**Background**

We build feeder, labelling and pick-and-place axes for one large appliance manufacturer, who reopens our prices every year. Each axis needs a 200 W AC servo motor with a fixed power lead and encoder lead. Belts and long arms make our loads heavy for their torque, so we need the high-inertia kind. We will take 50,000 a year. It is a middle-priced product: it must compete with catalogue motors, but a failed motor stops a line.

**Goals**

- 200 W at 3000 rpm from a 200 V three-phase servo drive: 0.64 N m rated, 1.91 N m peak, 5000 rpm at most.
- Rotor inertia of at least 0.35 kg cm².
- 10,000 counts a turn with an index, sent over RS-485 on a 5 V supply.
- Running shaft loads of 245 N across, at mid-length of the shaft end, and 98 N along; 392 N and 196 N while a coupling is fitted.
- 15,000 h bearing life at 3000 rpm under both running loads.
- Balance grade G2.5 at 5000 rpm.
- Encoder serviceable with the motor left on the machine.

**Constraints**

- Mounting face: 60 mm square; pilot 50 h7, 3 mm high; four M4 screws on a 70 mm circle, on the diagonals, driven from behind; plain shaft 11 h6, 30 mm long.
- At most 110 mm behind the mounting face, 50 mm from the axis to any side (leads excepted), and 1.2 kg.
- Leads at least 150 mm long, ending in four-way and six-way plugs of 4.14 mm pitch. Each takes a 100 N pull.
- Body IP65, shaft passage and plugs excepted. Continuous rated load at 40 °C.
- Bought parts should be catalogue items where possible, so that we can ask for new bids each year.
- The maker has machining, grinding, gear cutting, presswork, moulding, winding and board assembly, and suppliers for castings, forgings, extrusions, powder metal, springs, rubber and coatings.

## Design

## Loads the shaft brings in

1. **Power.** 0.64 N m × 314 rad/s = 201 W, so torque and speed agree.
2. **Bearing forces.** The bearing centres are 60.6 mm apart, and the side load acts 25.4 mm in front of the front one. 245 N gives 245 × 86.0 / 60.6 = 348 N in front and 103 N behind. Fitting a coupling gives 556 N and 164 N.

## Inertia inside a short body

3. **A steel ring behind the stator, 49 mm across and 6.5 long.** It adds ½ × 0.088 kg × (24.5² + 7²) mm² = 0.29 kg cm² and brings the rotor to about 0.42. The alternative is a longer rotor of the same 29 mm diameter. Even in solid steel that gains only 0.0055 kg cm² per mm, so reaching even 0.35 without the ring takes about 40 mm more, and the motor would be some 130 mm long.
4. **The rotor enters from behind.** The ring can't pass the 30 mm stator bore. A 6001 front bearing, 28 mm outside, can. A 6201 would last longer, but at 32 mm it would have to be fitted after the rotor is in.

## Torque from a 56 mm stator

5. **Twelve teeth, eight poles, wound tooth by tooth.** In a one-piece stator a winding needle of about 1.5 mm must pass between the coils. Separate segments leave only 0.54 mm there, which makes room for 90 turns of 0.4 mm wire a coil. Four coils in series make a phase, and the phases are in star.
6. **Flux.** A phase links an estimated 0.050 Wb. Torque is 1.5 × 4 × 0.050 × current: 0.68 N m at 1.6 A rms and 2.07 N m at 6.9 A peak, before losses and saturation. The 4.4 mm teeth carry 0.050 / 360 turns / (4.4 × 26 mm²) = 1.2 T. At 5000 rpm the lines see about 180 V peak, which a rectified 200 V supply covers.
7. **Magnets.** Sixteen neodymium arcs sit in two rows, 7.5° apart. Cogging repeats every 15°, so the rows oppose each other. A 0.2 mm glass-fibre band holds the arcs and leaves a 0.5 mm air gap.
8. **Heat.** Copper loss is 3 × 3.88 Ω × 1.6² = 30 W cold, and about 41 W with the winding at 120 °C. Resin round the coils and an aluminium frame shrunk on the steel carry it out.

## A 60 mm housing that clears its own screws

9. **Extruded frame between two die-cast brackets.** A single cast can would need draft: 1.5° over 52 mm is 1.4 mm a side, and the flat sides are only 1.5 mm thick at the front bore. The extrusion also brings the corner reliefs and the channels for four M3 × 70 tie screws.
10. **Corner reliefs of 4.4 mm radius** run past both brackets, frame and cover, so a 7 mm M4 head and its key reach each mounting hole.
11. **Shrink fit of 0.1 mm.** Tolerances take 0.025 and expansion at 100 °C takes 56 × 11.4e-6 × 80 = 0.051, so 0.024 is left. A dowel fixes the angle.

## Holding the shaft lengthwise

12. **The rear 6000 bearing locates.** A lip and a screwed plate hold its outer ring; a shoulder and a circlip hold the inner. The front one slides under a 40 N wave washer, so heat can't jam the pair.
13. **Shaft in C45**, ground to 11 h6 from behind the seal outward. The track of a 12 mm seal would run out past the pilot and leave only 25.5 of the 30 mm at 11 h6. The 11 × 26 × 7 seal sits deep, so the front bearing stands 1.8 mm out of its bracket, with its balls' centres still 1.7 mm inside the straight bore. Under 245 N the 11.6 mm undercut by that bearing sees 5,860 N mm / 153 mm³ = 38 MPa of rotating bending, and the 11 mm end in front of it 39 MPa. Even tripled for notches, that is under half of the roughly 280 MPa that C45 endures.

## Reading 10,000 counts

14. **A 2500-line glass disc, counted four times a line.** It is centred on its hub under a camera to 0.003 mm, and the hub's play on the shaft adds another 0.003. On an 11.5 mm track radius that is an error of 0.03° against 0.036° a count.
15. **Optical gap of 0.2 mm**, set by a picked shim. A pull above the preload moves the rotor through the rear bearing's end play, up to 0.14 mm, toward the sensor.

## Getting two leads out

16. **The power lead plugs in through a window in the frame.** A soldered lead would have to go through the 160 °C shrink fit. The outlet block's roof keeps the plug in.
17. **The earth core has its own lug on the frame.** It is about three times as long as the phase cores, so it goes taut last.
18. **A bush is moulded on each lead**, with a plate behind the wall. The encoder's cores have a 60 mm loop, so the cover lifts off while they are plugged in.

## Making it, 50,000 a year

- Die cast and turned, A380: both brackets.
- Extruded and bored, 6063-T6: frame.
- Stamped: M400-50A sheets in a progressive die, bearing retainer, brass balance ring.
- Pressed and sintered: two identical rotor core halves.
- Turned: shaft (then ground), inertia ring, encoder hub.
- Injection moulded: cover, outlet block, phase plug and tooth insulators in PBT-GF30 V0; dust ring in PBT-GF30; encoder base in PPS-GF40; lead bushes in TPU.
- Transfer moulded: bakelite round the wound stator.
- Pressed in NBR: outlet gasket.
- Die cut: slot liners and rating label.
- Etched and assembled: three FR4 boards.
- Bought: bearings, seal, O-rings, screws, magnets, code disc, sensor with slit plate, plugs.

## Assembly

1. Insulate and wind each tooth, close the ring, tack its seams, solder the connection board and mould the resin.
2. Shrink the hot frame on the stator.
3. Press the core halves and both rings on the shaft; glue and band the magnets; balance by drilling the two rings; magnetise.
4. Press on the front bearing. Close the rear bearing in its bracket, press in the shaft and fit the circlip.
5. Guide the rotor in from behind; add wave washer, front bracket, tie screws and seal.
6. Lay the outlet gasket, plug in the phases, screw down the earth and fit the block last.
7. In a clean room fit the encoder base, shim and hub. Direct current holds the rotor at zero while the hub is turned to the index.
8. Fit the main board, plug in its lead and close the cover.

## Check against the brief

- Rated and peak torque, speed: to be tested; the flux is an estimate, so a field calculation of it, with saturation at 6.9 A, has to come first.
- Inertia: met, about 0.42 kg cm² against 0.35.
- Counts: met, 2500 × 4 = 10,000, and the disc carries an index. RS-485 on 5 V isn't shown: the main board's regulator, controller and line driver aren't in the model yet, and their circuit has to be worked out. The signal under a full pull is to be tested: with all tolerances at their worst an estimated 0.02 mm of optical gap is left.
- Bearing life: met for fatigue; the grease's life at the bearings' running temperature has yet to be worked out. The front bearing is the shorter-lived: (5100 / 348)³ million turns is about 17,500 h. The rear one, with 98 N and the preload along it, reaches well over 20,000 h.
- Fitting loads: met; 556 N is well below the front bearing's static rating of over 2 kN, and a pull of 196 N puts 65 N on each of the three M2.5 screws that hold the rear one, which bear about 1 kN each.
- Balance: to be tested on every rotor; the limit is 1.4 g mm.
- Encoder service: missed in part. The main board can be changed from behind, under the cover's four screws, and the zero stays; but the dust ring comes off with the board, so the open disc must be kept from dust meanwhile. A new encoder base, disc or hub needs clean conditions, a newly picked shim and the zero set again, which is work for a bench. Question to the buyer: is that enough, with a spare motor put in meanwhile? A closed encoder with its own bearings could be swapped whole on the machine, and its zero set there with the load uncoupled, but costs more and may add at most 11.5 mm of length. Its make, its coupling to the shaft and a cover to suit would have to be worked out.
- Mounting face: met, 60 mm square with four 4.5 mm holes on a 70 mm circle. The pilot is 3 mm high and cut to 49.988 mm, and the shaft to 10.995 mm over all the 30 mm that it stands out.
- Size: met, 98.5 of 110 mm behind the face and 42.4 of 50 mm to the side.
- Mass: met, about 1 kg by estimate, of 1.2 kg.
- Leads: length met, over 200 mm each; plugs met, four and six ways at 4.14 mm. Pull to be tested; 100 N presses the bush's plate with 1.7 MPa.
- IP65 and 40 °C duty: to be tested.
- Catalogue parts: missed in part. The magnets, code disc and sensor unit are made to order. Each needs two approved makers, so that it can still go out for bids every year; the second ones have yet to be found.
- Price: not costed; it must be, and set against catalogue motors, before release.

The model below has no closed encoder. The buyer's answer on that holds up its release, and so do the main board's circuit, the costing and the second makers.

design.py (build123d, millimetres) builds the pieces and their assembly, and ends with product, the parts list, where each made piece names the folder of its shop programs. Its other words: bodies: what moves as one, the first standing still; joins: how the copies of a body hold; joints: a tree, each at 0 in the pose drawn; flexible: thin and springy; cables: drawn only; order: each copy with the way it comes from, and how far; show: about six seconds of the product at work; stands: false if it is held, hung or bolted down; mounted: what a wall, door or bench holds; set: formed after fitting; in_place: wound, tied or threaded where it sits; yearly: how many are made in a year; spec: the ratings, loads, sizes and flows of such a product; drives: what moves each axis; tools: tool points with their payload; tolerances: datums, sizes and fits that matter, by piece. Part 1 of 2:

FILE: design.py
"""200 W AC servo motor, 60 mm flange, high inertia."""
import math
from functools import cache

from build123d import *


# Heights above the back of the cover
COVER_L = 24.5
REAR_L = 8
FRAME_L = 52
FRONT_L = 14
FRAME_Z = COVER_L + REAR_L
FACE_Z = FRAME_Z + FRAME_L + FRONT_L

# Mounting face, as on 60 mm servo motors: pilot 50 h7, four holes for M4 on PCD 70, shaft 11 h6 x 30
FLANGE, FLANGE_R, PILOT_D, PILOT_EDGE, SHAFT_D = 60, 4.5, 50, 0.5, 11
MOUNT_PCD, MOUNT_HOLE = 70, 4.5
PILOT_BAND, SHAFT_BAND = 0.025, 0.011  # h7 and h6
PILOT_PLAY, SHAFT_PLAY = 0.012, 0.005  # each is cut to the middle of its band
FLANGE_T, PILOT_H, SHAFT_OUT = 6.5, 3, 30
CENTRE_D, CENTRE_PILOT = 3.3, 1.6  # centre hole, DIN 332 A
TIE_PCD, TIE_TURN, POCKET_W = 62.5, 13, 6.8  # tie screws, turned off the diagonals
CENTRE_DEPTH, POCKET_DEPTH, TIE_HOLE, TIE_L = 3.5, 3.5, 3.4, 70
TIE_CHANNEL = 3.8  # in the frame, where it is extruded and strays more
RELIEF_R, BODY_R = 4.4, 1.5  # corner reliefs for the mounting screws and their key

# Castings and mouldings
STOCK = 0.5  # left on cast faces that are turned
CAST_DRAFT, CORE_DRAFT, MOULD_DRAFT, SLIGHT_DRAFT = 1.5, 3, 1, 0.6
RIB_W, RIB_ROOT, WEB = 2.8, 0.5, 3.3
LEAD_IN = 0.5  # on bores, spigots and shaft ends
SPIGOT_L, SPIGOT_WALL, SPIGOT_PLAY = 3.5, 2, 0.04
FRONT_SPIGOT_D, REGISTER_L = 57, 3.8  # the front spigot is wider than the stator, so that it clears the resin
REGISTER_GROWTH = 0.05  # the frame is drawn as bored; shrunk on the stator, its front register opens by this
FRONT_SPIGOT_PLAY = 0.02 - REGISTER_GROWTH  # the front spigot is turned to suit the opened register
# O-rings, squeezed by a fifth: cord, groove width, groove depth, and the groove's middle from the spigot's shoulder
FRAME_SEAL = (1, 1.4, 0.78, 1.6)
COVER_SEAL = (1.5, 2, 1, 2.1)  # thicker, for the moulded bore
CLEAR_M25, M25, M3, M3_CORE, M2 = 2.9, 2.5, 3, 2.5, 2

# Bearings and seal: bore, outside, width
FRONT_BEARING = (12, 28, 8)  # 6001
REAR_BEARING = (10, 26, 8)  # 6000 of motor clearance CM, 0.004 to 0.011: 26,000 h at 3000 rpm under both rated shaft loads and the preload
SEAL = (11, 26, 7)  # it runs on the shaft's end, so that this is 11 h6 from the mounting face on
SEAL_WEB_D, SEAL_WEB_T = 22, 1  # wall between seal and wave washer
WAVE_OD, WAVE_ID, WAVE_T, WAVE_H = 27.6, 21, 0.3, 1.4  # 2.5 high when free, so it presses with 40 N
FRONT_BOSS_D, FRONT_BOSS_END = 34.5, 12.6
REAR_BOSS_D, REAR_LIP_D, REAR_LIP_T = 32, 23, 1.5
REAR_SEAT = -1  # the floor of the rear bearing's seat, from the cover's seat
RETAINER_D, RETAINER_T, RETAINER_PCD, RETAINER_LUG = 41, 2.5, 34, 6.4
RETAINER_NIP = 0.2  # the bearing stands this proud, so that the narrowest one is still clamped
SPOT_D, SPOT_DEPTH = 5.5, 2  # under the heads of the retainer's screws
CLIP_GROOVE_D, CLIP_GROOVE_W, CLIP_T = 9.6, 1.1, 1  # DIN 471, 10 x 1
SEAL_SEAT = PILOT_H - SEAL[2]
WAVE_SEAT = SEAL_SEAT - SEAL_WEB_T
FRONT_BEARING_Z = FACE_Z + WAVE_SEAT - WAVE_H - FRONT_BEARING[2]
REAR_BEARING_Z = COVER_L + REAR_SEAT
RETAINER_Z = REAR_BEARING_Z + REAR_BEARING[2]
RECESS_FLOOR = REAR_SEAT - REAR_LIP_T

# Stator: twelve wound segments
# Four coils a phase link 0.050 Wb with warm magnets: 0.66 N m at 1.6 A rms, 1.94 N m at 6.9 A peak, 180 V peak between lines at 5000 rpm.
TEETH, SHEETS, SHEET_T = 12, 52, 0.5
STATOR_D, STATOR_BORE, STACK_Z = 56, 30, 54
SHRINK = 0.1  # the ring is larger than the frame's bore; with the bore to +-0.01 and the ring to +-0.015, at least 0.024 is left at 100 C
FRAME_BORE = 55  # behind the stator's shoulder
TOOTH_W, TOOTH_FOOT, YOKE_X = 4.4, 16.6, 24.2
TIP_W, TIP_X = 6.2, 15.6
TONGUE_R, TONGUE_AT, SEAM_V = 0.55, 26.4, 0.45
DIMPLE_D, DIMPLE_H, DIMPLE_FIT, DIMPLES = 1.2, 0.25, 0.02, [(18.5, 0), (24.5, 0)]  # they interlock the sheets in the die
DOWEL_D, DOWEL_L, DOWEL_Z, DOWEL_PLAY = 2, 3, 74, 0.1  # in the frame's wall, under the label: it clocks the stator by the groove in a tooth's back
LINER_T, LINER_OVER, LINER_GAP, SLOT_GAP = 0.2, 1.5, 0.05, 0.25  # slot liner: it overlaps both insulators, which stop short of the slot's middle
FLAP_X, FLAP_OVER, FLAP_GAP = 16.4, 3.8, 0.02  # its flap closes over the coil: two films between phases, and 1.7 mm or more round their edges to the steel
CHEEK_IN, CHEEK_FACE, CHEEK_OUT = 15.3, 17.05, 25.1  # the inner cheek lies between the first two, the outer one on the yoke
LEG_X, MOUTH_X, MOUTH_W = 15.9, 16.2, 6.45  # legs and inner cheeks leave each slot's mouth open, for the resin to run along
CHEEK_EDGE, CHEEK_BACK_W, CHEEK_CORNER = 24.9, 10.4, 2.2  # the outer cheek is as wide as the coil; its back and top are cut off at the corners
CHEEK_H, PIN_CHEEK_H, END_PLATE, LEG_L, CHEEK_DRAFT = 5.9, 4.2, 2, 6, 0.55
TURNS, WIRE_D, COIL_GAP, COIL_CORNER = 90, 0.4, 0.54, 0.5  # with its enamel the wire takes 73% of the coil's room
PIN_D, PIN_L, PIN_X, PIN_Y, PIN_DEPTH, PIN_FIT = 0.8, 6.5, 16.2, 2.1, 2.6, 0.005
LINK_D, LINK_BORE, LINK_T, PIN_HOLE = 51.6, 30.4, 1.6, 1  # connection board
NOTCH_W, NOTCH_Y = 14.6, 21.6  # in it, for the phase plug's socket
PHASE_PIN_D, PHASE_HOLE, PHASE_Y, PHASE_PITCH = 1, 1.2, 20.3, 4.14  # three angled pins stand in the board
PHASE_Z, PHASE_PIN_OUT, PHASE_PIN_OVER = 45.3, 6.2, 0.3  # their level legs point at the frame's window
POT_FRONT_D, POT_FRONT, POT_REAR_D, POT_REAR, POT_DRAFT = 52.2, 7.2, 54.4, 9.1, 2  # resin beyond the stack's ends
POT_STEP_D, POT_STEP = 36.6, 5.5  # clears the front bearing's boss
WELL_W, WELL_H, WELL_KEY, WELL_FLOOR, WELL_WALL = 12.6, 4, 0.9, 22.2, 1.25  # the socket round the pins, moulded in the resin
WELL_BOSS_W, WELL_BOSS_Y = 15.4, 18.6
STACK_L = SHEETS * SHEET_T
STACK_MID = STACK_Z + STACK_L / 2
COIL_IN, COIL_OUT = CHEEK_FACE + LINER_T + LINER_GAP, YOKE_X - LINER_T - LINER_GAP
COIL_HALF = TOOTH_W / 2 + LINER_T + LINER_GAP  # half the coil's opening
HALF_PITCH = math.tan(math.pi / TEETH)
CLOCK_W, CLOCK_X = DOWEL_D + DOWEL_PLAY, FLANGE / 2 - DOWEL_L - 1.5 * DOWEL_PLAY  # the dowel's groove
LINK_Z = STACK_Z - CHEEK_H - LINK_T

# Rotor: eight poles in two staggered rows
POLES, SKEW = 8, 7.5
CORE_D, CORE_BORE, CORE_RIB_W, CORE_RIB_H = 22.6, 14, 1.3, 0.6
MAGNET_W, MAGNET_T, MAGNET_EDGE, BAND_T = 7.3, 3, 1.5, 0.2  # leaves an air gap of 0.5
CORE_TONGUE_W, CORE_TONGUE_H, CORE_TONGUE_PLAY, CORE_TONGUE_DRAFT = 3, 1, 0.05, 10  # it clocks one half of the core on the other
RING_D, RING_L, RING_Z = 49, 6.5, 34.8  # brings the rotor to 0.42 kg cm2
BALANCE_D, BALANCE_BORE, BALANCE_T = 27, 13.9, 3  # it passes through the stator
COLLAR_D, REAR_SHOULDER_D = 17, 12.5
CORE_FIT, RING_FIT, BALANCE_FIT = 0.025, 0.035, 0.05  # the shaft is larger by this: each steel piece holds 13 N m at least, and the brass stays tight when hot
FRONT_BEARING_FIT = 0.006  # the shaft is larger by this, k5
REAR_BEARING_FIT, REAR_BEARING_BAND = 0.001, 0.006  # j5: 0.005 tight in the mean bore, so that the bearing keeps clearance under thrust
FRONT_SEAT_PLAY, REAR_SEAT_PLAY = 0.02, 0.01  # in the brackets' bores, G7 and H7: the front bearing slides
UNDERCUT_W, UNDERCUT_DEPTH = 1, 0.2  # run-outs for the grinding wheel
STUB_D, STUB_L, STUB_PLAY = 6, 6.5, 0.006
STUB_THREAD_L, STUB_HOLE_L, STUB_CENTRE_D = 7.5, 9, 4.2  # for the hub's screw; the hole's mouth is the centre for grinding
ROW_L = STACK_L / 2

# Encoder, heights from the rear bracket's pad toward the cover
PAD_D, PAD_H, RECESS_D = 53, 4, 40
BASE_D, BASE_T, BASE_BORE = 43, 2, 13
BASE_PILOT_H, BASE_PLAY, CRUSH_R, CRUSH = 1.3, 0.16, 0.5, 0.03  # three ribs, crushed by this much, centre the pilot without play
EAR_PCD, EAR_W, EAR_SWING, EAR_SLOT = 46.6, 5.4, 5, 2.3
POST_PCD, POST_D, POST_PILOT, BOARD_H = 34, 4.6, 1.9, 11.7
BOARD_D, BOARD_T, BOARD_HOLE = 41.6, 1.2, 2.4
DUST_WALL, DUST_GAP, HOLDER_D, HOLDER_L = 1.2, 0.2, 6.4, 5.5
DISC_D, DISC_BORE, DISC_T, TRACK_R = 26, 9, 1, 11.5
HUB_D, HUB_BODY_L, HUB_PILOT_D, HUB_PILOT_L = 14, 2.5, 8.8, 5.8  # the pilot leaves the disc +-0.1, to be centred by its tracks
HUB_FLOOR, HUB_HOLE, HUB_SCREW_L = 1.5, 3.4, 8
SHIM = (6, 12, 0.35)  # bore, outside, thickness: the hub stops on it, and it sets the optical gap
SENSOR_X0, SENSOR_X1, SENSOR_W, SENSOR_T = 7.7, 18, 14, 0.8
PEG_X, PEG_Y, PEG_D, PEG_HOLE = 9.7, 5, 1.4, 1.8  # the holes leave the sensor +-0.2 and +-2 degrees, to be aligned by its slits
CHIP, CHIP_T, SLIT_T = 4, 0.9, 0.5
OPTICAL_GAP = 0.2  # wider than the rear bearing's end play, which a pull on the shaft takes up
HEADER_X, HEADER_PINS, HEADER_PITCH, HEADER_HOLE = 16.3, 8, 1.27, 0.65
STRIP_W, STRIP_H, STRIP_GRIP = 2.1, 4.4, 3  # the header's socket, and how far the pins go in
LAMP_PITCH, LAMP_HOLE = 2.54, 0.9
SOCKET_Y, SOCKET_WAYS, SOCKET_PITCH = 11.5, 5, 1.25  # JST GH
SOCKET_W, SOCKET_L, SOCKET_H, BOARD_PLUG_L = 9.5, 4.05, 4.25, 5.7
PAD_Z = COVER_L - PAD_H
DISC_H = BASE_T + SENSOR_T + CHIP_T + SLIT_T + OPTICAL_GAP
HUB_H = DISC_H + DISC_T - HUB_PILOT_L
HUB_L = HUB_PILOT_L + HUB_BODY_L
SHAFT_Z = PAD_Z - HUB_H + SHIM[2] - STUB_L

# Cover
COVER_D, COVER_WALL, COVER_FLANGE_T, COVER_R, COVER_PLAY = 56.6, 2, 2.5, 2.5, 0.4
COVER_LEAD, COVER_LEAD_ANGLE = 1.4, 19  # the mouth is wider than the greased O-ring, and rides up it with a hand's force
EXIT_Z, EXIT_Y, EXIT_W = 7.3, 28.2, 16

# Power outlet, heights from the frame's flat
OUTLET_FRONT, OUTLET_H, OUTLET_TOP_W, OUTLET_SLOPE = 56, 12.4, 29, 21
OUTLET_L, OUTLET_WALL, OUTLET_LEAD_H = 23, 1.6, 6.2
OUTLET_SCREW_X, OUTLET_SCREW_Y, OUTLET_SEAT, OUTLET_POCKET, OUTLET_STOP = 12, 6, 3.5, 6.6, 4.8
GASKET_T, GASKET_GAP, GASKET_WEB, GASKET_BEAD = 1.5, 1.2, 1, 1
SEAL_WASHER, LOCK_WASHER = (2.7, 6, 0.5), (2.7, 5.5, 0.4)  # bore, outside, thickness
WINDOW_W, WINDOW_L, WINDOW_R = 15, 5, 2  # in the frame, for the phase plug
PHASE_PLUG_L, PHASE_PLUG_PLAY, PHASE_PLUG_NOSE, PHASE_PLUG_ENTRY = 9.3, 0.1, 0.9, 1.2
PHASE_CONTACT_D, PHASE_CONTACT_L, PHASE_CONTACT_PLAY = 2, 8, 0.1
LANCE_W, LANCE_L, LANCE_H = 0.7, 2.4, 0.4  # it springs out behind a ledge in the plug
GRIP_W, GRIP_T, GRIP_GAP = 6, 1.5, 0.3  # the plug's grip ends just under the outlet's roof, which keeps it in
EARTH_X = 13.5
LABEL_W, LABEL_L, LABEL_R, LABEL_T = 32, 36, 2, 0.2
OUTLET_Z = OUTLET_FRONT - OUTLET_L / 2

# Leads and plugs
LEAD_D, CORE_WIRE, SIGNAL_WIRE = 6.5, 1.5, 0.9
BUSH_HOLE, BUSH_WALL, BUSH_D, BUSH_TAIL, BUSH_SQUEEZE = 8.5, 3, 9.6, 3.5, 0.15
BUSH_FLARE, BUSH_FLAT = 5, OUTLET_LEAD_H - GASKET_GAP  # its neck is an arch on a flat foot, so it can't turn
ANCHOR_W, ANCHOR_T = 14, 2.5  # behind the wall: a pull of 100 N presses it with 1.7 MPa
PLUG_PITCH, PLUG_RIM, PLUG_L, PLUG_BODY_L, PLUG_SILO, PLUG_BORE = 4.14, 1.5, 23.7, 12.5, 3.5, 2.6  # Mini Universal MATE-N-LOK
LUG_L, LUG_T, LUG_BARREL = 7, 0.5, 2.4
STRAP_TAIL = 23.5  # of the cable tie
SLEEVE_GRIP, SLEEVE_L, BUNDLE_D, MARKER_AT, MARKER_L = 11, 20, 3.8, 22, 7


def polar(radius, angle):
    return radius * math.cos(math.radians(angle)), radius * math.sin(math.radians(angle))


def lean(height, angle):
    """How far a wall of that height leans at that angle."""
    return height * math.tan(math.radians(angle))


def downward(z):
    return Plane((0, 0, z), x_dir=(1, 0, 0), z_dir=(0, 0, -1))


TIES = [polar(TIE_PCD / 2, 45 + TIE_TURN + 90 * k) for k in range(4)]
COVER_SCREWS = [polar(TIE_PCD / 2, 45 - TIE_TURN + 90 * k) for k in range(4)]
MOUNTS = [polar(MOUNT_PCD / 2, 45 + 90 * k) for k in range(4)]
RETAINER_SCREWS = [polar(RETAINER_PCD / 2, 120 * k) for k in range(3)]
EARS = [(0, EAR_PCD / 2), (0, -EAR_PCD / 2)]
POSTS = [polar(POST_PCD / 2, 60 + 120 * k) for k in range(3)]
PEGS = [(PEG_X, PEG_Y), (PEG_X, -PEG_Y)]
HEADER = [(HEADER_X, HEADER_PITCH * ((HEADER_PINS - 1) / 2 - k)) for k in range(HEADER_PINS)]
LAMP_LEADS = [(TRACK_R, LAMP_PITCH / 2), (TRACK_R, -LAMP_PITCH / 2)]
TOOTH_ANGLES = [360 / TEETH * k for k in range(TEETH)]
PINS = [polar(math.hypot(PIN_X, PIN_Y), a + side * math.degrees(math.atan2(PIN_Y, PIN_X))) for a in TOOTH_ANGLES for side in (-1, 1)]
PHASES = [(PHASE_PITCH * k, PHASE_Y) for k in (-1, 0, 1)]  # U, V, W
OUTLET_SCREWS = [(OUTLET_SCREW_X, OUTLET_SCREW_Y), (-OUTLET_SCREW_X, -OUTLET_SCREW_Y)]
EARTH = (EARTH_X, -OUTLET_SCREW_Y)
EXIT = Plane((0, EXIT_Y, EXIT_Z), x_dir=(1, 0, 0), z_dir=(0, 1, 0))  # where each lead leaves its wall
OUTLET_MOUTH = Plane((0, OUTLET_L / 2 + lean(OUTLET_H - OUTLET_LEAD_H, MOULD_DRAFT), OUTLET_LEAD_H), x_dir=(-1, 0, 0), z_dir=(0, 1, 0))
WELL = Plane((0, WELL_FLOOR, PHASE_Z), x_dir=(-1, 0, 0), z_dir=(0, 1, 0))  # the floor of the phase plug's socket


def half_section(points):
    """The section to revolve, from (radius, z) or (radius, z, corner radius)."""
    with BuildSketch(Plane.XZ) as section:
        Polygon(*[p[:2] for p in points], align=None)
        for r, z, corner in (p for p in points if len(p) > 2):
            fillet(section.vertices().sort_by_distance((r, z, 0))[0], corner)
    return section.sketch


def body_outline(plane, size=FLANGE):
    """The square of the body, with its corners relieved."""
    with BuildSketch(plane) as outline:
        Rectangle(size, size)
        with GridLocations(*[2 * (MOUNTS[0][0] - RELIEF_R) + FLANGE_T * 4] * 2, 2, 2):
            RectangleRounded(FLANGE_T * 4, FLANGE_T * 4, RELIEF_R, mode=Mode.SUBTRACT)
        fillet([v for v in outline.vertices() if max(abs(v.X), abs(v.Y)) > size / 2 - 0.01], BODY_R)
    return outline.sketch


def spigot_cut(d, seat, way, length, seal=FRAME_SEAL, play=SPIGOT_PLAY):
    """What the lathe takes off round a spigot with an O-ring groove; it stands on the face z = seat and points along way."""
    _, width, depth, middle = seal
    r, root, near, far = (d - play) / 2, d / 2 - depth, middle - width / 2, middle + width / 2
    steps = [(FLANGE, 0), (r, 0), (r, near), (root, near), (root, far), (r, far), (r, length - LEAD_IN), (r - LEAD_IN, length), (r - LEAD_IN, length + 1), (FLANGE, length + 1)]
    return half_section([(x, seat + way * h) for x, h in steps])


# Housing

@cache
def front_bracket_casting():
    """As it leaves the die, which parts at the back of the flange. z = 0 is the mounting face."""
    end, wall, boss = -FRONT_L - SPIGOT_L, FRONT_SPIGOT_D / 2 - SPIGOT_WALL, FRONT_BOSS_D / 2
    seal, bore, web = SEAL[1] / 2 - STOCK, FRONT_BEARING[1] / 2 - STOCK, SEAL_WEB_D / 2 - STOCK
    floor, step = PILOT_H - WEB, PILOT_D / 2 - WEB + STOCK
    with BuildPart() as casting:
        with BuildSketch(Plane.XY.offset(-FLANGE_T)):
            RectangleRounded(FLANGE, FLANGE, FLANGE_R)
        extrude(amount=FLANGE_T + STOCK, taper=CAST_DRAFT)
        extrude(body_outline(downward(-FLANGE_T)), amount=FRONT_L - FLANGE_T + STOCK, taper=CAST_DRAFT)
        with BuildSketch(Plane.XY.offset(STOCK)):
            Circle(PILOT_D / 2 + STOCK)
        extrude(amount=PILOT_H - STOCK, taper=CORE_DRAFT)
        with BuildSketch(downward(-FRONT_L - STOCK)):
            Circle(FRONT_SPIGOT_D / 2 + STOCK)
        extrude(amount=SPIGOT_L - STOCK, taper=CORE_DRAFT)
        # the room for the coil ends, round the bearing boss
        revolve(half_section([(0, end), (wall, end), (wall - lean(-WEB - end, CORE_DRAFT), -WEB, 1), (step, -WEB, 1), (step - lean(WEB + floor, 2 * CORE_DRAFT), floor, 1),
                              (boss + lean(FRONT_BOSS_END + floor, CORE_DRAFT), floor, 1), (boss, -FRONT_BOSS_END, 0.5), (0, -FRONT_BOSS_END)]), Axis.Z, mode=Mode.SUBTRACT)
        with BuildSketch(downward(0)):  # ribs
            with PolarLocations((boss + wall) / 2, 8, 22.5):
                Rectangle(wall - boss + 2, RIB_W)
        extrude(amount=FRONT_BOSS_END - 4, taper=CORE_DRAFT)
        fillet(casting.edges(Select.NEW), RIB_ROOT)
        # cored seats for the seal and the bearing
        revolve(half_section([(0, PILOT_H), (seal + 0.2, PILOT_H), (seal - 0.2, SEAL_SEAT + STOCK, 0.8), (web + 0.2, SEAL_SEAT + STOCK), (web, WAVE_SEAT - STOCK),
                              (bore - 0.3, WAVE_SEAT - STOCK, 0.8), (bore + 0.25, -FRONT_BOSS_END), (0, -FRONT_BOSS_END)]), Axis.Z, mode=Mode.SUBTRACT)
        with BuildSketch(downward(STOCK)):  # screw pockets, open to the edge
            with PolarLocations(0, 4):
                with Locations((TIES[0][0], -TIES[0][1] - POCKET_W / 2)):
                    SlotCenterToCenter(POCKET_W, POCKET_W, rotation=90)
        extrude(amount=POCKET_DEPTH + STOCK, taper=CORE_DRAFT, mode=Mode.SUBTRACT)
    return casting.part


def make_front_bracket():
    pilot, seal, bore = (PILOT_D - PILOT_PLAY) / 2, SEAL[1] / 2, (FRONT_BEARING[1] + FRONT_SEAT_PLAY) / 2
    with BuildPart() as bracket:
        add(front_bracket_casting())
        revolve(half_section([(FLANGE, 0), (pilot, 0), (pilot, PILOT_H - PILOT_EDGE), (pilot - PILOT_EDGE, PILOT_H), (FLANGE, PILOT_H)]), Axis.Z, mode=Mode.SUBTRACT)
        revolve(spigot_cut(FRONT_SPIGOT_D, -FRONT_L, -1, SPIGOT_L, play=FRONT_SPIGOT_PLAY), Axis.Z, mode=Mode.SUBTRACT)
        revolve(half_section([(0, PILOT_H), (seal + 0.15, PILOT_H), (seal, PILOT_H - LEAD_IN), (seal, SEAL_SEAT), (SEAL_WEB_D / 2, SEAL_SEAT), (SEAL_WEB_D / 2, WAVE_SEAT), (bore, WAVE_SEAT),
                              (bore, LEAD_IN - FRONT_BOSS_END), (bore + LEAD_IN, -FRONT_BOSS_END), (0, -FRONT_BOSS_END)]), Axis.Z, mode=Mode.SUBTRACT)
        with Locations(*MOUNTS):
            Hole(MOUNT_HOLE / 2)
        with Locations(*TIES):
            Hole(TIE_HOLE / 2)
    return bracket.part


@cache
def rear_bracket_casting():
    """As it leaves the die, which parts at the frame's side. z = 0 is the cover's seat"""
    end, wall, boss = REAR_L + SPIGOT_L, FRAME_BORE / 2 - SPIGOT_WALL, REAR_BOSS_D / 2
    bore, lip, recess = REAR_BEARING[1] / 2 - STOCK, REAR_LIP_D / 2 - STOCK, RECESS_D / 2 - STOCK
    floor, top, pad = RECESS_FLOOR + WEB, REAR_SEAT + REAR_BEARING[2] + STOCK, -PAD_H - STOCK
    with BuildPart() as casting:
        extrude(body_outline(downward(REAR_L + STOCK)), amount=REAR_L + 2 * STOCK, taper=CAST_DRAFT)
        with BuildSketch(Plane.XY.offset(REAR_L + STOCK)):
            Circle(FRAME_BORE / 2 + STOCK)
        extrude(amount=SPIGOT_L - STOCK, taper=CORE_DRAFT)
        with BuildSketch(downward(-STOCK)):
            Circle(PAD_D / 2 + STOCK)
        extrude(amount=PAD_H, taper=CORE_DRAFT)
        revolve(half_section([(0, end), (wall, end), (wall - lean(end - floor, CORE_DRAFT), floor, 0.8), (boss + lean(top - floor, CORE_DRAFT), floor, 0.8), (boss, top), (0, top)]), Axis.Z, mode=Mode.SUBTRACT)
        with BuildSketch(Plane.XY.offset(floor)):  # lugs for the retainer's screws
            with Locations(*RETAINER_SCREWS):
                Circle(RETAINER_LUG / 2)
        extrude(amount=top - floor, taper=CORE_DRAFT)
        fillet(casting.edges(Select.NEW), RIB_ROOT)
        with BuildSketch(Plane.XY.offset(floor)):  # ribs
            with PolarLocations((boss + wall) / 2, 6):
                Rectangle(wall - boss + 2, RIB_W)
        extrude(amount=top - floor - 2, taper=CORE_DRAFT)
        fillet(casting.edges(Select.NEW), RIB_ROOT)
        revolve(half_section([(0, top), (bore + 0.2, top), (bore - 0.25, REAR_SEAT + STOCK, 0.8), (lip, REAR_SEAT + STOCK), (lip + 0.25, RECESS_FLOOR),
                              (recess - 0.1, RECESS_FLOOR, 0.8), (recess + 0.15, pad), (0, pad)]), Axis.Z, mode=Mode.SUBTRACT)
    return casting.part


def make_rear_bracket():
    bore, top, recess = (REAR_BEARING[1] + REAR_SEAT_PLAY) / 2, REAR_SEAT + REAR_BEARING[2] - RETAINER_NIP, RECESS_D / 2
    with BuildPart() as bracket:
        add(rear_bracket_casting())
        revolve(spigot_cut(FRAME_BORE, REAR_L, 1, SPIGOT_L), Axis.Z, mode=Mode.SUBTRACT)
        revolve(spigot_cut(PAD_D, 0, -1, PAD_H, COVER_SEAL), Axis.Z, mode=Mode.SUBTRACT)
        revolve(half_section([(0, top + 1), (RETAINER_D / 2, top + 1), (RETAINER_D / 2, top), (bore + LEAD_IN, top), (bore, top - LEAD_IN), (bore, REAR_SEAT), (REAR_LIP_D / 2, REAR_SEAT), (REAR_LIP_D / 2, RECESS_FLOOR),
                              (recess, RECESS_FLOOR), (recess, 0.3 - PAD_H), (recess + 0.3, -PAD_H), (PAD_D / 2, -PAD_H), (PAD_D / 2, -PAD_H - 1), (0, -PAD_H - 1)]), Axis.Z, mode=Mode.SUBTRACT)
        for places, d in ((TIES, M3), (COVER_SCREWS, M25), (EARS, M2), (RETAINER_SCREWS, CLEAR_M25)):
            with Locations(*places):
                Hole(d / 2)
        with BuildSketch(Plane.XY.offset(RECESS_FLOOR)):
            with Locations(*RETAINER_SCREWS):
                Circle(SPOT_D / 2)
        extrude(amount=SPOT_DEPTH, mode=Mode.SUBTRACT)
    return bracket.part


def frame_bore():
    """(radius, z) from the front end to the stator's shoulder: the front bracket's register, then the stator's seat."""
    register, seat, step = FRONT_SPIGOT_D / 2, STATOR_D / 2, FRAME_L - REGISTER_L
    return [(register + 0.3, FRAME_L), (register, FRAME_L - LEAD_IN), (register, step), (seat + 0.3, step), (seat, step - LEAD_IN), (seat, STACK_Z - FRAME_Z), (FRAME_BORE / 2, STACK_Z - FRAME_Z)]


def make_frame():
    """An extrusion, bored for the stator and both spigots"""
    flat = Plane((0, FLANGE / 2, OUTLET_Z - FRAME_Z), x_dir=(-1, 0, 0), z_dir=(0, 1, 0))
    with BuildPart() as frame:
        extrude(body_outline(Plane.XY), amount=FRAME_L)
        revolve(half_section([(0, FRAME_L), *frame_bore(), (FRAME_BORE / 2, LEAD_IN), (FRAME_BORE / 2 + 0.3, 0), (0, 0)]), Axis.Z, mode=Mode.SUBTRACT)
        with Locations(*TIES):
            Hole(TIE_CHANNEL / 2)
        with BuildSketch(flat):
            with Locations((0, PHASE_Z - OUTLET_Z)):
                RectangleRounded(WINDOW_W, WINDOW_L, WINDOW_R)
            with Locations(*OUTLET_SCREWS, EARTH):
                Circle(M25 / 2)
        extrude(amount=-FLANGE / 4, mode=Mode.SUBTRACT)
        with Locations(Plane((FLANGE / 2, 0, DOWEL_Z - FRAME_Z), z_dir=(1, 0, 0))):
            Hole(DOWEL_D / 2, DOWEL_L)
    return frame.part


def make_bearing_retainer():
    with BuildPart() as retainer:
        with BuildSketch():
            Circle(RETAINER_D / 2)
            Circle(REAR_LIP_D / 2, mode=Mode.SUBTRACT)
            with Locations(*RETAINER_SCREWS):
                Circle(M25 / 2, mode=Mode.SUBTRACT)
        extrude(amount=RETAINER_T)
    return retainer.part


def make_rating_label():
    with BuildPart() as label:
        with BuildSketch():
            RectangleRounded(LABEL_W, LABEL_L, LABEL_R)
        extrude(amount=LABEL_T)
    return label.part


def bush_neck(plane, grow=0.0):
    """The opening for a lead's bush: an arch whose sides flare to a flat foot, toward -y."""
    r, flat = BUSH_HOLE / 2 + grow, BUSH_FLAT + grow
    x, y = polar(r, BUSH_FLARE)
    foot = x + lean(y + flat, BUSH_FLARE)
    with BuildSketch(plane) as neck:
        with BuildLine():
            ThreePointArc((x, y), (0, r), (-x, y))
            Polyline((-x, y), (-foot, -flat), (foot, -flat), (x, y))
        make_face()
    return neck.sketch


def make_encoder_cover():
    """z = 0 is its back"""
    neck, outer, inner = COVER_L - COVER_FLANGE_T, COVER_D / 2, (PAD_D + COVER_PLAY) / 2
    seat = inner - lean(PAD_H, SLIGHT_DRAFT)
    with BuildPart() as cover:
        revolve(half_section([(0, 0), (outer - lean(neck, MOULD_DRAFT), 0, COVER_R), (outer, neck), (0, neck)]), Axis.Z)
        extrude(body_outline(downward(COVER_L), FLANGE - 0.4), amount=COVER_FLANGE_T, taper=MOULD_DRAFT)
        with BuildSketch(downward(neck)):  # flat for the lead's bush, outside
            RectangleRounded(EXIT_W, EXIT_Y + lean(neck - EXIT_Z, MOULD_DRAFT), 1, align=(Align.CENTER, Align.MAX))
        extrude(amount=neck - COVER_WALL / 2, taper=MOULD_DRAFT)
        revolve(half_section([(0, COVER_WALL), (seat - lean(PAD_Z - COVER_WALL, MOULD_DRAFT), COVER_WALL, 1), (seat, PAD_Z), (inner, COVER_L - COVER_LEAD),
                              (inner + lean(COVER_LEAD, COVER_LEAD_ANGLE), COVER_L), (0, COVER_L)]), Axis.Z, mode=Mode.SUBTRACT)
        with BuildSketch(Plane.XY.offset(COVER_WALL)):  # and inside
            with Locations((0, EXIT_Y - BUSH_WALL - lean(EXIT_Z - COVER_WALL, MOULD_DRAFT))):
                Rectangle(EXIT_W, BUSH_WALL - 0.5, align=(Align.CENTER, Align.MIN))
        extrude(amount=2 * (EXIT_Z - COVER_WALL) + 1, taper=MOULD_DRAFT)
        extrude(bush_neck(EXIT), amount=BUSH_WALL + 1, both=True, mode=Mode.SUBTRACT)
        with Locations(*COVER_SCREWS):
            Hole(CLEAR_M25 / 2)
    return cover.part


def outlet_wedge(wall, front_wall, bottom):
    """The outlet's outer shape, or with walls the room inside it."""
    top, half = OUTLET_H - wall, OUTLET_TOP_W / 2 - wall / math.cos(math.radians(OUTLET_SLOPE))
    side = [(half + lean(OUTLET_H - z, OUTLET_SLOPE), z) for z in (bottom, top)]
    end = [(OUTLET_L / 2 + lean(OUTLET_H - z, MOULD_DRAFT), z) for z in (bottom, top)]
    with BuildPart() as wedge:
        with BuildSketch(Plane.XZ):
            Polygon(*side, *[(-x, z) for x, z in reversed(side)], align=None)
        extrude(amount=OUTLET_L, both=True)
        with BuildSketch(Plane.YZ):
            Polygon(*[(y - front_wall, z) for y, z in end], *[(wall - y, z) for y, z in reversed(end)], align=None)
        extrude(amount=FLANGE, both=True, mode=Mode.INTERSECT)
        fillet(wedge.edges().filter_by(lambda e: e.center().Z > bottom + 0.1), 0.5)
    return wedge.part


def outlet_pockets(plane, width):
    """Outline of the two screw pockets, which open to the sloping sides."""
    with BuildSketch(plane) as pockets:
        with Locations(*[(x + math.copysign(OUTLET_L / 2, x), y) for x, y in OUTLET_SCREWS]):
            SlotCenterToCenter(OUTLET_L, width)
    return pockets.sketch


@cache
def outlet_room():
    with BuildPart() as room:
        add(outlet_wedge(OUTLET_WALL, BUSH_WALL, 0))
        extrude(outlet_pockets(Plane.XY, OUTLET_POCKET + 2 * OUTLET_WALL - 0.6), amount=OUTLET_H, taper=-MOULD_DRAFT, mode=Mode.SUBTRACT)
    return room.part


def make_outlet_block():
    """z = 0 is the frame's flat, +y points to the flange. It drops over the lead's bush when all is wired."""
    with BuildPart() as block:
        add(outlet_wedge(0, 0, GASKET_GAP))
        add(outlet_room(), mode=Mode.SUBTRACT)
        extrude(outlet_pockets(Plane.XY.offset(OUTLET_SEAT), OUTLET_POCKET - 0.2), amount=OUTLET_H, taper=-MOULD_DRAFT, mode=Mode.SUBTRACT)
        with BuildSketch():  # stops that limit the gasket's squeeze
            with Locations(*OUTLET_SCREWS):
                Circle(OUTLET_STOP / 2)
        extrude(amount=GASKET_GAP)
        with Locations(*OUTLET_SCREWS):
            Hole(CLEAR_M25 / 2)
        extrude(bush_neck(OUTLET_MOUTH), amount=BUSH_WALL + 0.5, both=True, mode=Mode.SUBTRACT)
    return block.part


def make_outlet_gasket():
    """Drawn at its free height; the block squeezes its bead by a fifth"""
    width, length = OUTLET_TOP_W + 2 * lean(OUTLET_H - GASKET_GAP, OUTLET_SLOPE), OUTLET_L + 2 * lean(OUTLET_H, MOULD_DRAFT)
    with BuildPart() as gasket:
        with BuildSketch():
            RectangleRounded(width, length, 0.5)
            add(outlet_room().faces().sort_by(Axis.Z)[0], mode=Mode.SUBTRACT)
            with Locations(*OUTLET_SCREWS):
                Circle(OUTLET_STOP / 2 + 0.05, mode=Mode.SUBTRACT)
        extrude(amount=GASKET_WEB, dir=(0, 0, 1))
        with BuildSketch(Plane.XY.offset(GASKET_WEB)):
            RectangleRounded(width - 0.6, length - 0.6, 1.3)
            RectangleRounded(width - 0.6 - 2 * GASKET_BEAD, length - 0.6 - 2 * GASKET_BEAD, 0.3, mode=Mode.SUBTRACT)
        extrude(amount=GASKET_T - GASKET_WEB)
    return gasket.part


def make_lead_bush():
    """z = 0 is the wall's outer face. It is moulded on the lead and fuses with its jacket; the plate behind the wall takes a pull, and the neck a twist"""
    bore, lip, foot, top = LEAD_D / 2, BUSH_D / 2, BUSH_FLAT + BUSH_SQUEEZE, BUSH_HOLE / 2 + BUSH_SQUEEZE
    with BuildPart() as bush:
        extrude(bush_neck(Plane.XY, BUSH_SQUEEZE), amount=-BUSH_WALL - ANCHOR_T / 2)
        with BuildSketch(Plane((0, -foot, -BUSH_WALL - ANCHOR_T / 2), x_dir=(1, 0, 0), z_dir=(0, 1, 0))):
            RectangleRounded(ANCHOR_W, ANCHOR_T + 2 * lean(foot, MOULD_DRAFT), 0.5)
        extrude(amount=foot + top + 0.05, taper=MOULD_DRAFT)
        revolve(half_section([(0, 0), (lip, 0), (lip, 1, 0.5), (bore + 0.9, BUSH_TAIL), (0, BUSH_TAIL)]), Axis.Z)
        Hole(bore)
    return bush.part


def well_outline(plane, grow=0.0):
    """The section of the phase plug's socket; two cut corners key it."""
    with BuildSketch(plane) as outline:
        Rectangle(WELL_W + 2 * grow, WELL_H + 2 * grow)
        chamfer(outline.vertices().group_by(Axis.Y)[-1], WELL_KEY)
    return outline.sketch


def make_phase_plug():
    """z = 0 is its nose, on the socket's floor. Each contact lies in a bore of its own"""
    flat, roof = FLANGE / 2 - WELL_FLOOR + GRIP_GAP, FLANGE / 2 - WELL_FLOOR + OUTLET_H - OUTLET_WALL
    grow = lean(flat, SLIGHT_DRAFT) - PHASE_PLUG_PLAY
    with BuildPart() as plug:
        extrude(well_outline(Plane.XY, -PHASE_PLUG_PLAY), amount=flat, taper=-SLIGHT_DRAFT)
        chamfer(plug.edges().group_by(Axis.Z)[0], 0.3)
        extrude(well_outline(Plane.XY.offset(flat), grow), amount=PHASE_PLUG_L - flat, taper=SLIGHT_DRAFT)
        with BuildSketch(Plane.XY.offset(flat)):
            with Locations((0, -PHASE_CONTACT_D / 2 - GRIP_GAP)):
                RectangleRounded(GRIP_W, GRIP_T, 0.4, align=(Align.CENTER, Align.MAX))
        extrude(amount=roof - GRIP_GAP - flat, taper=SLIGHT_DRAFT)
        with Locations(*[(x, 0, PHASE_PLUG_L) for x, _ in PHASES]):
            Hole((PHASE_CONTACT_D + PHASE_CONTACT_PLAY) / 2, PHASE_PLUG_L - PHASE_PLUG_NOSE)
        with Locations(*[downward(0).shift_origin((x, 0, 0)) for x, _ in PHASES]):
            CounterSinkHole(PHASE_PLUG_ENTRY / 2, PHASE_CONTACT_D / 2, 2 * PHASE_PLUG_NOSE, 90)
        with BuildSketch():  # a channel from the nose to each lance's ledge
            with Locations(*[(x, PHASE_CONTACT_D / 2 - 0.2) for x, _ in PHASES]):
                Rectangle(LANCE_W + 0.3, WELL_H, align=(Align.CENTER, Align.MIN))
        extrude(amount=PHASE_PLUG_NOSE + LANCE_L + PHASE_CONTACT_PLAY, mode=Mode.SUBTRACT)
    return plug.part


# Stator

def sector_edge(x, gap):
    """A point at x that stays the gap away from the tooth's boundary."""
    return x, x * HALF_PITCH - gap


def across(plane, *points):
    """A shape that is symmetric about the tooth's middle line, from its upper corners."""
    with BuildSketch(plane) as shape:
        Polygon(*[(x, -y) for x, y in points], *reversed(points), align=None)
    return shape.sketch


def tooth_outline():
    """The motor's axis is z; the tooth lies along x."""
    half = 180 / TEETH
    with BuildSketch() as sheet:
        add(across(Plane.XY, (TIP_X - 2, TIP_W / 2 - 0.4), (TIP_X, TIP_W / 2), (TOOTH_FOOT, TOOTH_W / 2), (YOKE_X, TOOTH_W / 2), sector_edge(YOKE_X, 0), sector_edge(STATOR_D, 0)))
        Circle((STATOR_D + SHRINK) / 2, mode=Mode.INTERSECT)
        Circle(STATOR_BORE / 2, mode=Mode.SUBTRACT)
        chamfer([v for v in sheet.vertices() if math.hypot(v.X, v.Y) > STATOR_D / 2 - 0.1], SEAM_V)  # groove for the laser weld
        with Locations(polar(TONGUE_AT, half)):
            Circle(TONGUE_R)
        with Locations(polar(TONGUE_AT, -half)):
            Circle(TONGUE_R + 0.02, mode=Mode.SUBTRACT)
        with Locations((CLOCK_X, 0)):  # the winder holds the tooth by this groove, too
            Rectangle(DOWEL_L, CLOCK_W, align=(Align.MIN, Align.CENTER), mode=Mode.SUBTRACT)
    return sheet.sketch


def make_stator_lamination():
    """Two dimples, half sheared, lock it in the sheet below."""
    with BuildPart() as lamination:
        extrude(tooth_outline(), amount=SHEET_T)
        with Locations(*[(x, y, SHEET_T) for x, y in DIMPLES]):
            Hole(DIMPLE_D / 2, DIMPLE_H)
        with BuildSketch():
            with Locations(*DIMPLES):
                Circle((DIMPLE_D + DIMPLE_FIT) / 2)
        extrude(amount=-DIMPLE_H)
    return lamination.part


def make_end_lamination():
    """The first sheet of a stack has its dimples pierced, so that it parts from the stack before."""
    with BuildPart() as lamination:
        extrude(tooth_outline(), amount=SHEET_T)
        with Locations(*DIMPLES):
            Hole(DIMPLE_D / 2)
    return lamination.part


INNER_CHEEK = [(CHEEK_IN, TIP_W / 2 - 0.1), (MOUTH_X, MOUTH_W / 2), sector_edge(MOUTH_X, SLOT_GAP), sector_edge(CHEEK_FACE, SLOT_GAP)]
OUTER_CHEEK = [sector_edge(YOKE_X, SLOT_GAP), (CHEEK_EDGE, sector_edge(YOKE_X, SLOT_GAP)[1]), (CHEEK_OUT, CHEEK_BACK_W / 2)]
LINER_LIP = sector_edge(CHEEK_FACE, SLOT_GAP)[1]  # y of the liner's inner lip
FLAP_ROOT = YOKE_X - 4 * LINER_T  # x where its flap, clear of the fold, grows longer


def cheek_corners(plane, height):
    """The two upper corners that are cut off an outer cheek, seen from the yoke."""
    edge = OUTER_CHEEK[0][1]
    with BuildSketch(plane) as corners:
        Polygon((edge + 1, height - CHEEK_CORNER - 1), (edge + 1, height + 1), (edge - CHEEK_CORNER - 1, height + 1), align=None)
        mirror(about=Plane.YZ)
    return corners.sketch


def make_tooth_insulator():
    """z = 0 lies on the stack's end; two legs straddle the tooth behind its tips."""
    steel, slope = TOOTH_W / 2 + LINER_GAP, (TIP_W - TOOTH_W) / 2 / (TOOTH_FOOT - TIP_X)
    with BuildPart() as insulator:
        with BuildSketch(downward(0)):
            Polygon((LEG_X, TIP_W / 2), (LEG_X, steel + slope * (TOOTH_FOOT - LEG_X)), (TOOTH_FOOT, steel), (CHEEK_FACE, steel), *reversed(INNER_CHEEK[1:]), align=None)
            mirror(about=Plane.XZ)
        extrude(amount=LEG_L, dir=(0, 0, -1), taper=CHEEK_DRAFT)
        with BuildSketch(Plane.YZ.offset(CHEEK_FACE - 0.2)) as saddle:
            Rectangle(TOOTH_W - LINER_GAP, END_PLATE, align=(Align.CENTER, Align.MIN))
            fillet(saddle.vertices().group_by(Axis.Y)[-1], COIL_CORNER)
        extrude(amount=YOKE_X - CHEEK_FACE + 0.4)
        extrude(across(Plane.XY, *INNER_CHEEK), amount=PIN_CHEEK_H, taper=CHEEK_DRAFT)
        extrude(across(Plane.XY, *OUTER_CHEEK), amount=CHEEK_H, taper=CHEEK_DRAFT)
        extrude(cheek_corners(Plane.YZ.offset(YOKE_X), CHEEK_H), amount=CHEEK_OUT - YOKE_X, both=True, mode=Mode.SUBTRACT)
        with Locations((PIN_X, PIN_Y, PIN_CHEEK_H), (PIN_X, -PIN_Y, PIN_CHEEK_H)):
            Hole((PIN_D - PIN_FIT) / 2, PIN_DEPTH)
    return insulator.part


def make_slot_liner():
    """Film round one side of a coil; the other side has the same one, end for end. z = 0 is the middle of the stack."""
    flank, under = TOOTH_W / 2, FLAP_GAP + LINER_T / math.cos(math.pi / TEETH)
    fold, fold_inside = sector_edge(YOKE_X, FLAP_GAP), sector_edge(YOKE_X - LINER_T, under)
    back = [(CHEEK_FACE, LINER_LIP), (CHEEK_FACE, flank), (YOKE_X, flank), fold, sector_edge(FLAP_X, FLAP_GAP)]
    front = [sector_edge(FLAP_X, under), fold_inside, (YOKE_X - LINER_T, flank + LINER_T), (CHEEK_FACE + LINER_T, flank + LINER_T), (CHEEK_FACE + LINER_T, LINER_LIP)]
    with BuildPart() as liner:
        with BuildSketch() as section:
            Polygon(*back, *front, align=None)
            fillet(section.vertices().group_by(Axis.Y)[1], LINER_T)
            fillet(section.vertices().group_by(Axis.Y)[0], 2 * LINER_T)
            fillet(section.vertices().sort_by_distance((*fold_inside, 0))[0], LINER_T)
            fillet(section.vertices().sort_by_distance((*fold, 0))[0], 2 * LINER_T)
        extrude(amount=STACK_L / 2 + LINER_OVER, both=True)
        with BuildSketch():  # the flap runs on between the coils' ends
            Polygon(sector_edge(FLAP_X, under), sector_edge(FLAP_ROOT, under), sector_edge(FLAP_ROOT, FLAP_GAP), sector_edge(FLAP_X, FLAP_GAP), align=None)
        extrude(amount=STACK_L / 2 + FLAP_OVER, both=True)
    return liner.part


def coil_outside():
    """The layers build up toward the yoke, where the slot is wider."""
    with BuildPart() as winding:
        for x in (COIL_IN, COIL_OUT):
            build = sector_edge(x, COIL_GAP / 2)[1] - COIL_HALF
            with BuildSketch(Plane.YZ.offset(x)):
                RectangleRounded(2 * (COIL_HALF + build), STACK_L + 2 * (END_PLATE + build), COIL_CORNER + build)
        loft(ruled=True)
    return winding.part


def make_coil():
    """z = 0 is the middle of the stack. Both ends are wrapped round the pins; the turns are drawn as their envelope"""
    wrap = -STACK_L / 2 - PIN_CHEEK_H
    with BuildPart() as coil:
        add(coil_outside())
        with BuildSketch(Plane.YZ):
            RectangleRounded(2 * COIL_HALF, STACK_L + 2 * END_PLATE, COIL_CORNER)
        extrude(amount=STATOR_D, mode=Mode.SUBTRACT)
        for y in (PIN_Y, -PIN_Y):
            with BuildLine() as end:
                FilletPolyline((COIL_IN + WIRE_D, y, -STACK_L / 2 - END_PLATE - 0.5), (COIL_IN + WIRE_D, y, wrap - WIRE_D), (PIN_X + PIN_D / 2 + 0.1, y, wrap - WIRE_D), radius=WIRE_D)
            with BuildSketch(Plane(end.line @ 0, z_dir=end.line % 0)):
                Circle(WIRE_D / 2)
            sweep()
            with BuildSketch(Plane.XY.offset(wrap)):
                with Locations((PIN_X, y)):
                    Circle(PIN_D / 2 + WIRE_D)
                    Circle(PIN_D / 2 + 0.02, mode=Mode.SUBTRACT)
            extrude(amount=-2 * WIRE_D)
    return coil.part


def make_terminal_pin():
    with BuildPart() as pin:
        Cylinder(PIN_D / 2, PIN_L, align=(Align.CENTER, Align.CENTER, Align.MAX))
    return pin.part


def link_outline(plane):
    with BuildSketch(plane) as outline:
        Circle(LINK_D / 2)
        Circle(LINK_BORE / 2, mode=Mode.SUBTRACT)
        with Locations((0, NOTCH_Y)):
            RectangleRounded(NOTCH_W, LINK_D, 1, align=(Align.CENTER, Align.MIN), mode=Mode.SUBTRACT)
    return outline.sketch


def make_connection_board():
    with BuildPart() as board:
        extrude(link_outline(Plane.XY), amount=LINK_T)
        for places, d in ((PINS, PIN_HOLE), (PHASES, PHASE_HOLE)):
            with Locations(*places):
                Hole(d / 2)
    return board.part


def make_phase_pin():
    """z = 0 is the board's underside; the level leg points along y."""
    with BuildPart() as pin:
        with BuildLine(Plane.YZ) as wire:
            FilletPolyline((0, LINK_T + PHASE_PIN_OVER), (0, PHASE_Z - LINK_Z), (PHASE_PIN_OUT, PHASE_Z - LINK_Z), radius=PHASE_PIN_D)
        with BuildSketch(Plane(wire.line @ 0, z_dir=wire.line % 0)):
            Circle(PHASE_PIN_D / 2)
        sweep()
        chamfer(pin.edges().group_by(Axis.Y)[-1], 0.3)
    return pin.part


def mandrel(z):
    """The radius of the resin's bore, which widens toward the front. z = 0 is the middle of the stack."""
    return STATOR_BORE / 2 + lean(z + STACK_L / 2, SLIGHT_DRAFT)

@cache
def wound_stator():
    """The room that the wound ring, its board and its pins take in the mould. z = 0 is the middle of the stack.
    The resin also soaks the coils, fills the chinks round them and leaves a skin on the cheeks; that is not drawn"""
    end, board, back = STACK_L / 2, LINK_Z - STACK_MID, -STACK_L / 2 - POT_REAR
    mouth, low, high = [(TIP_X - 2, TIP_W / 2 - 0.4), INNER_CHEEK[1]], COIL_IN + 0.9, COIL_OUT - 2  # the coil's end rises between low and high
    with BuildPart() as tooth:
        extrude(across(Plane.XY.offset(-end), *OUTER_CHEEK), amount=-CHEEK_H)
        extrude(cheek_corners(Plane((YOKE_X, 0, 0), x_dir=(0, -1, 0), z_dir=(1, 0, 0)), end + CHEEK_H), amount=2, both=True, mode=Mode.SUBTRACT)
        extrude(across(Plane.XY.offset(-end), (CHEEK_EDGE, 2), (CHEEK_OUT + 0.1, 2)), amount=-1)  # the insulator's gate mark
        extrude(across(Plane.XY, *mouth, (low, MOUTH_W / 2), (YOKE_X, CHEEK_BACK_W / 2 + 0.3)), amount=-end - CHEEK_H)
        extrude(across(Plane.XY, *mouth, sector_edge(MOUTH_X, 0), sector_edge(YOKE_X, 0)), amount=end + PIN_CHEEK_H, both=True)
        extrude(across(Plane.XY, sector_edge(YOKE_X, 0), sector_edge(STATOR_D, 0)), amount=end, both=True)
    with BuildPart() as stator:
        with PolarLocations(0, TEETH):
            add(tooth.part)
        Cylinder((STATOR_D + SHRINK) / 2, 2 * STACK_L, mode=Mode.INTERSECT)
        front = POT_FRONT_D / 2
        revolve(half_section([(low, end), (front, end), (front - lean(CHEEK_H, POT_DRAFT), end + CHEEK_H), (high, end + CHEEK_H), (low, end + PIN_CHEEK_H)]), Axis.Z)
        extrude(link_outline(Plane.XY.offset(board)), amount=LINK_T)
        with BuildSketch(Plane.XY.offset(board)):
            Circle(LINK_BORE / 2 + 0.1)
        extrude(amount=LINK_T)
        with BuildSketch(Plane.XY.offset(board)):
            with Locations(*PINS):
                Circle(PIN_D / 2)
        extrude(amount=CHEEK_H + LINK_T + PIN_DEPTH - PIN_CHEEK_H - PIN_L)
        with Locations(*[(x, y, board) for x, y in PHASES]):
            add(make_phase_pin())
        revolve(half_section([(0, back), (mandrel(back), back), (mandrel(-end), -end), (mandrel(-end), STACK_L), (0, STACK_L)]), Axis.Z, mode=Mode.SUBTRACT)
    return stator.part


def well_room():
    """The phase plug's socket in the resin, out through its side."""
    with BuildPart() as well:
        extrude(well_outline(Plane(WELL.origin - (0, 0, STACK_MID), WELL.x_dir, WELL.z_dir)), amount=FLANGE / 2, taper=-SLIGHT_DRAFT)
    return well.part


def make_potting():
    """Moulded round the wound ring before that goes into the frame: both coil ends, the slots' mouths, and a socket round the phase pins.
    z = 0 is the middle of the stack."""
    end, front, rear = STACK_L / 2, POT_FRONT_D / 2, POT_REAR_D / 2
    top, step, back, boss = end + POT_FRONT, end + POT_STEP, -end - POT_REAR, PHASE_Z - WELL_H / 2 - WELL_WALL - STACK_MID
    with BuildPart() as resin:
        with BuildSketch(downward(back)):
            with Locations((0, -WELL_BOSS_Y)):
                RectangleRounded(WELL_BOSS_W, POT_REAR_D, 1, align=(Align.CENTER, Align.MAX))
        extrude(amount=back - boss, taper=POT_DRAFT)
        revolve(half_section([(0, boss), (rear - lean(-end - boss, MOULD_DRAFT), boss), (rear, -end), (0, -end)]), Axis.Z, mode=Mode.INTERSECT)
        revolve(half_section([(mandrel(back), back), (rear - lean(POT_REAR, MOULD_DRAFT), back), (rear, -end), (front, -end), (front, end), (front - lean(POT_FRONT, POT_DRAFT), top, 0.5),
                              (POT_STEP_D / 2 + lean(top - step, POT_DRAFT), top), (POT_STEP_D / 2, step), (mandrel(step), step)]), Axis.Z)
        with BuildSketch(downward(-end)):  # it leads the frame's dowel into its groove
            with Locations((CLOCK_X, 0)):
                Rectangle(DOWEL_L, CLOCK_W, align=(Align.MIN, Align.CENTER))
        extrude(amount=POT_REAR, taper=-POT_DRAFT, mode=Mode.SUBTRACT)
        add(well_room(), mode=Mode.SUBTRACT)
        add(wound_stator(), mode=Mode.SUBTRACT)
    return resin.part


# Rotor

SEAT_END = FRONT_BEARING_Z + FRONT_BEARING[2] + 0.5  # behind the seal
SHAFT_L = FACE_Z + SHAFT_OUT - SHAFT_Z
# From the encoder's end: diameter, and the height where it ends
SHAFT_STEPS = [
    (STUB_D - STUB_PLAY, SHAFT_Z + STUB_L),  # encoder hub
    (REAR_BEARING[0] + REAR_BEARING_FIT, RETAINER_Z),
    (REAR_SHOULDER_D, RING_Z),
    (CORE_BORE + RING_FIT, RING_Z + RING_L),  # inertia ring
    (COLLAR_D, STACK_Z),
    (CORE_BORE + CORE_FIT, STACK_Z + STACK_L - 1),  # rotor core
    (BALANCE_BORE + BALANCE_FIT, FRONT_BEARING_Z),  # balance ring
    (FRONT_BEARING[0] + FRONT_BEARING_FIT, SEAT_END),  # front bearing
    (SHAFT_D - SHAFT_PLAY, FACE_Z + SHAFT_OUT),  # seal track and shaft end
]
# Grooves: root diameter, lower edge, width
SHAFT_GROOVES = [
    (CLIP_GROOVE_D, REAR_BEARING_Z - CLIP_T, CLIP_GROOVE_W),  # its spare width lies under the bearing, so a pull finds no play
    (STUB_D - 2 * UNDERCUT_DEPTH, SHAFT_Z + STUB_L - UNDERCUT_W, UNDERCUT_W),  # so that the hub's shim lies flat on its shoulder
    (REAR_BEARING[0] - 2 * UNDERCUT_DEPTH, RETAINER_Z - UNDERCUT_W, UNDERCUT_W),
    (CORE_BORE - 2 * UNDERCUT_DEPTH, RING_Z + RING_L - UNDERCUT_W, UNDERCUT_W),
    (CORE_BORE - 2 * UNDERCUT_DEPTH, STACK_Z, UNDERCUT_W),
    (FRONT_BEARING[0] - 2 * UNDERCUT_DEPTH, FRONT_BEARING_Z, UNDERCUT_W),
]


def shaft_outline(steps=SHAFT_STEPS):
    """(radius, z) from the encoder's end to the tip, with a lead-in on every seat."""
    r, z = [d / 2 for d, _ in steps], [0] + [top - SHAFT_Z for _, top in steps]
    points = [(r[0] - 0.3, 0), (r[0], 0.3)]
    for low, high, at in zip(r, r[1:], z[1:]):
        if high > low:
            points += [(low, at), (high - 0.3, at), (high, at + 0.3)]
        elif low - high > 0.6:
            points += [(low, at - 0.2), (low - 0.2, at), (high, at)]
        else:  # a slope that the core or the front bearing rides up
            points += [(low, at), (high, at + 1)]
    return points + [(r[-1], z[-1] - LEAD_IN), (r[-1] - LEAD_IN, z[-1])]


def make_shaft():
    with BuildPart() as shaft:
        revolve(half_section([(0, 0), *shaft_outline(), (0, SHAFT_L)]), Axis.Z)
        for d, z, width in SHAFT_GROOVES:
            revolve(half_section([(d / 2, z - SHAFT_Z), (COLLAR_D, z - SHAFT_Z), (COLLAR_D, z - SHAFT_Z + width), (d / 2, z - SHAFT_Z + width)]), Axis.Z, mode=Mode.SUBTRACT)
        with Locations((0, 0, SHAFT_L)):
            CounterSinkHole(CENTRE_PILOT / 2, CENTRE_D / 2, CENTRE_DEPTH, 60)
        with Locations(downward(0)):
            CounterSinkHole(M3 / 2, STUB_CENTRE_D / 2, STUB_THREAD_L, 60)
            Hole(M3_CORE / 2, STUB_HOLE_L)
    return shaft.part


def core_outline():
    with BuildSketch() as outline:
        Circle(CORE_D / 2)
        with PolarLocations(CORE_D / 2, POLES, SKEW / 2 + 180 / POLES):  # ribs that space the magnets
            RectangleRounded(2 * CORE_RIB_H, CORE_RIB_W, 0.4)
    return outline.sketch


def core_end(length):
    """A bar whose end at z = 0 has a tongue toward +y and a groove toward -y."""
    with BuildPart() as bar:
        Box(2 * CORE_D, 2 * CORE_D, length, align=(Align.CENTER, Align.CENTER, Align.MIN))
        for way, play, mode in ((-1, 0, Mode.ADD), (1, CORE_TONGUE_PLAY, Mode.SUBTRACT)):
            root, height = (CORE_TONGUE_W + play) / 2, CORE_TONGUE_H + 2 * play
            tip = root - lean(height, CORE_TONGUE_DRAFT)
            with BuildSketch(Plane.XZ):
                Polygon((-root, 0), (root, 0), (tip, way * height), (-tip, way * height), align=None)
            extrude(amount=CORE_D, dir=(0, -way, 0), mode=mode)
    return bar.part


def make_rotor_core():
    """One row's half. The poles stand half the skew off the tongue, so the other half is the same one turned over"""
    with BuildPart() as core:
        extrude(core_outline(), amount=ROW_L, both=True)
        add(core_end(ROW_L), mode=Mode.INTERSECT)
        Hole(CORE_BORE / 2)
    return core.part


def make_magnet():
    """Crowned, for a sinusoidal field"""
    inner, half = CORE_D / 2 + 0.03, MAGNET_W / 2
    foot = math.sqrt(inner**2 - half**2)
    with BuildPart() as magnet:
        with BuildSketch():
            with BuildLine():
                back = ThreePointArc((foot, half), (inner, 0), (foot, -half))
                crown = ThreePointArc((foot + MAGNET_EDGE, -half), (CORE_D / 2 + MAGNET_T, 0), (foot + MAGNET_EDGE, half))
                Line(back @ 1, crown @ 0)
                Line(crown @ 1, back @ 0)
            make_face()
        extrude(amount=ROW_L / 2 - 0.05, both=True)
    return magnet.part


def tube(bore, outside, length):
    with BuildPart() as ring:
        with BuildSketch():
            Circle(outside / 2)
            Circle(bore / 2, mode=Mode.SUBTRACT)
        extrude(amount=length)
    return ring.part


def make_magnet_band():
    return tube(CORE_D + 2 * MAGNET_T, CORE_D + 2 * (MAGNET_T + BAND_T), STACK_L)


def make_inertia_ring():
    """The rear plane for balancing. The holes that correct a rotor differ from one to the next, and are not drawn"""
    with BuildPart() as ring:
        add(tube(CORE_BORE, RING_D, RING_L))
        chamfer(ring.edges().filter_by(GeomType.CIRCLE), LEAD_IN)
    return ring.part


def make_balance_ring():
    """The front plane for balancing: brass, so that it takes no flux from the magnets"""
    return tube(BALANCE_BORE, BALANCE_D, BALANCE_T)


# Encoder

def make_encoder_hub():
    """A cup on the shaft's stub; z = 0 is its rim, which the screw in its floor draws against the shim."""
    bore, pilot, body, floor = STUB_D / 2, HUB_PILOT_D / 2, HUB_D / 2, HUB_L - HUB_FLOOR
    with BuildPart() as hub:
        revolve(half_section([(bore + 0.3, 0), (pilot - 0.3, 0), (pilot, 0.3), (pilot, HUB_PILOT_L), (body, HUB_PILOT_L), (body, HUB_L - 0.3), (body - 0.3, HUB_L),
                              (HUB_HOLE / 2, HUB_L), (HUB_HOLE / 2, floor), (bore, floor), (bore, 0.3)]), Axis.Z)
    return hub.part


def make_hub_shim():
    return tube(*SHIM)


def make_code_disc():
    return tube(DISC_BORE, DISC_D, DISC_T)
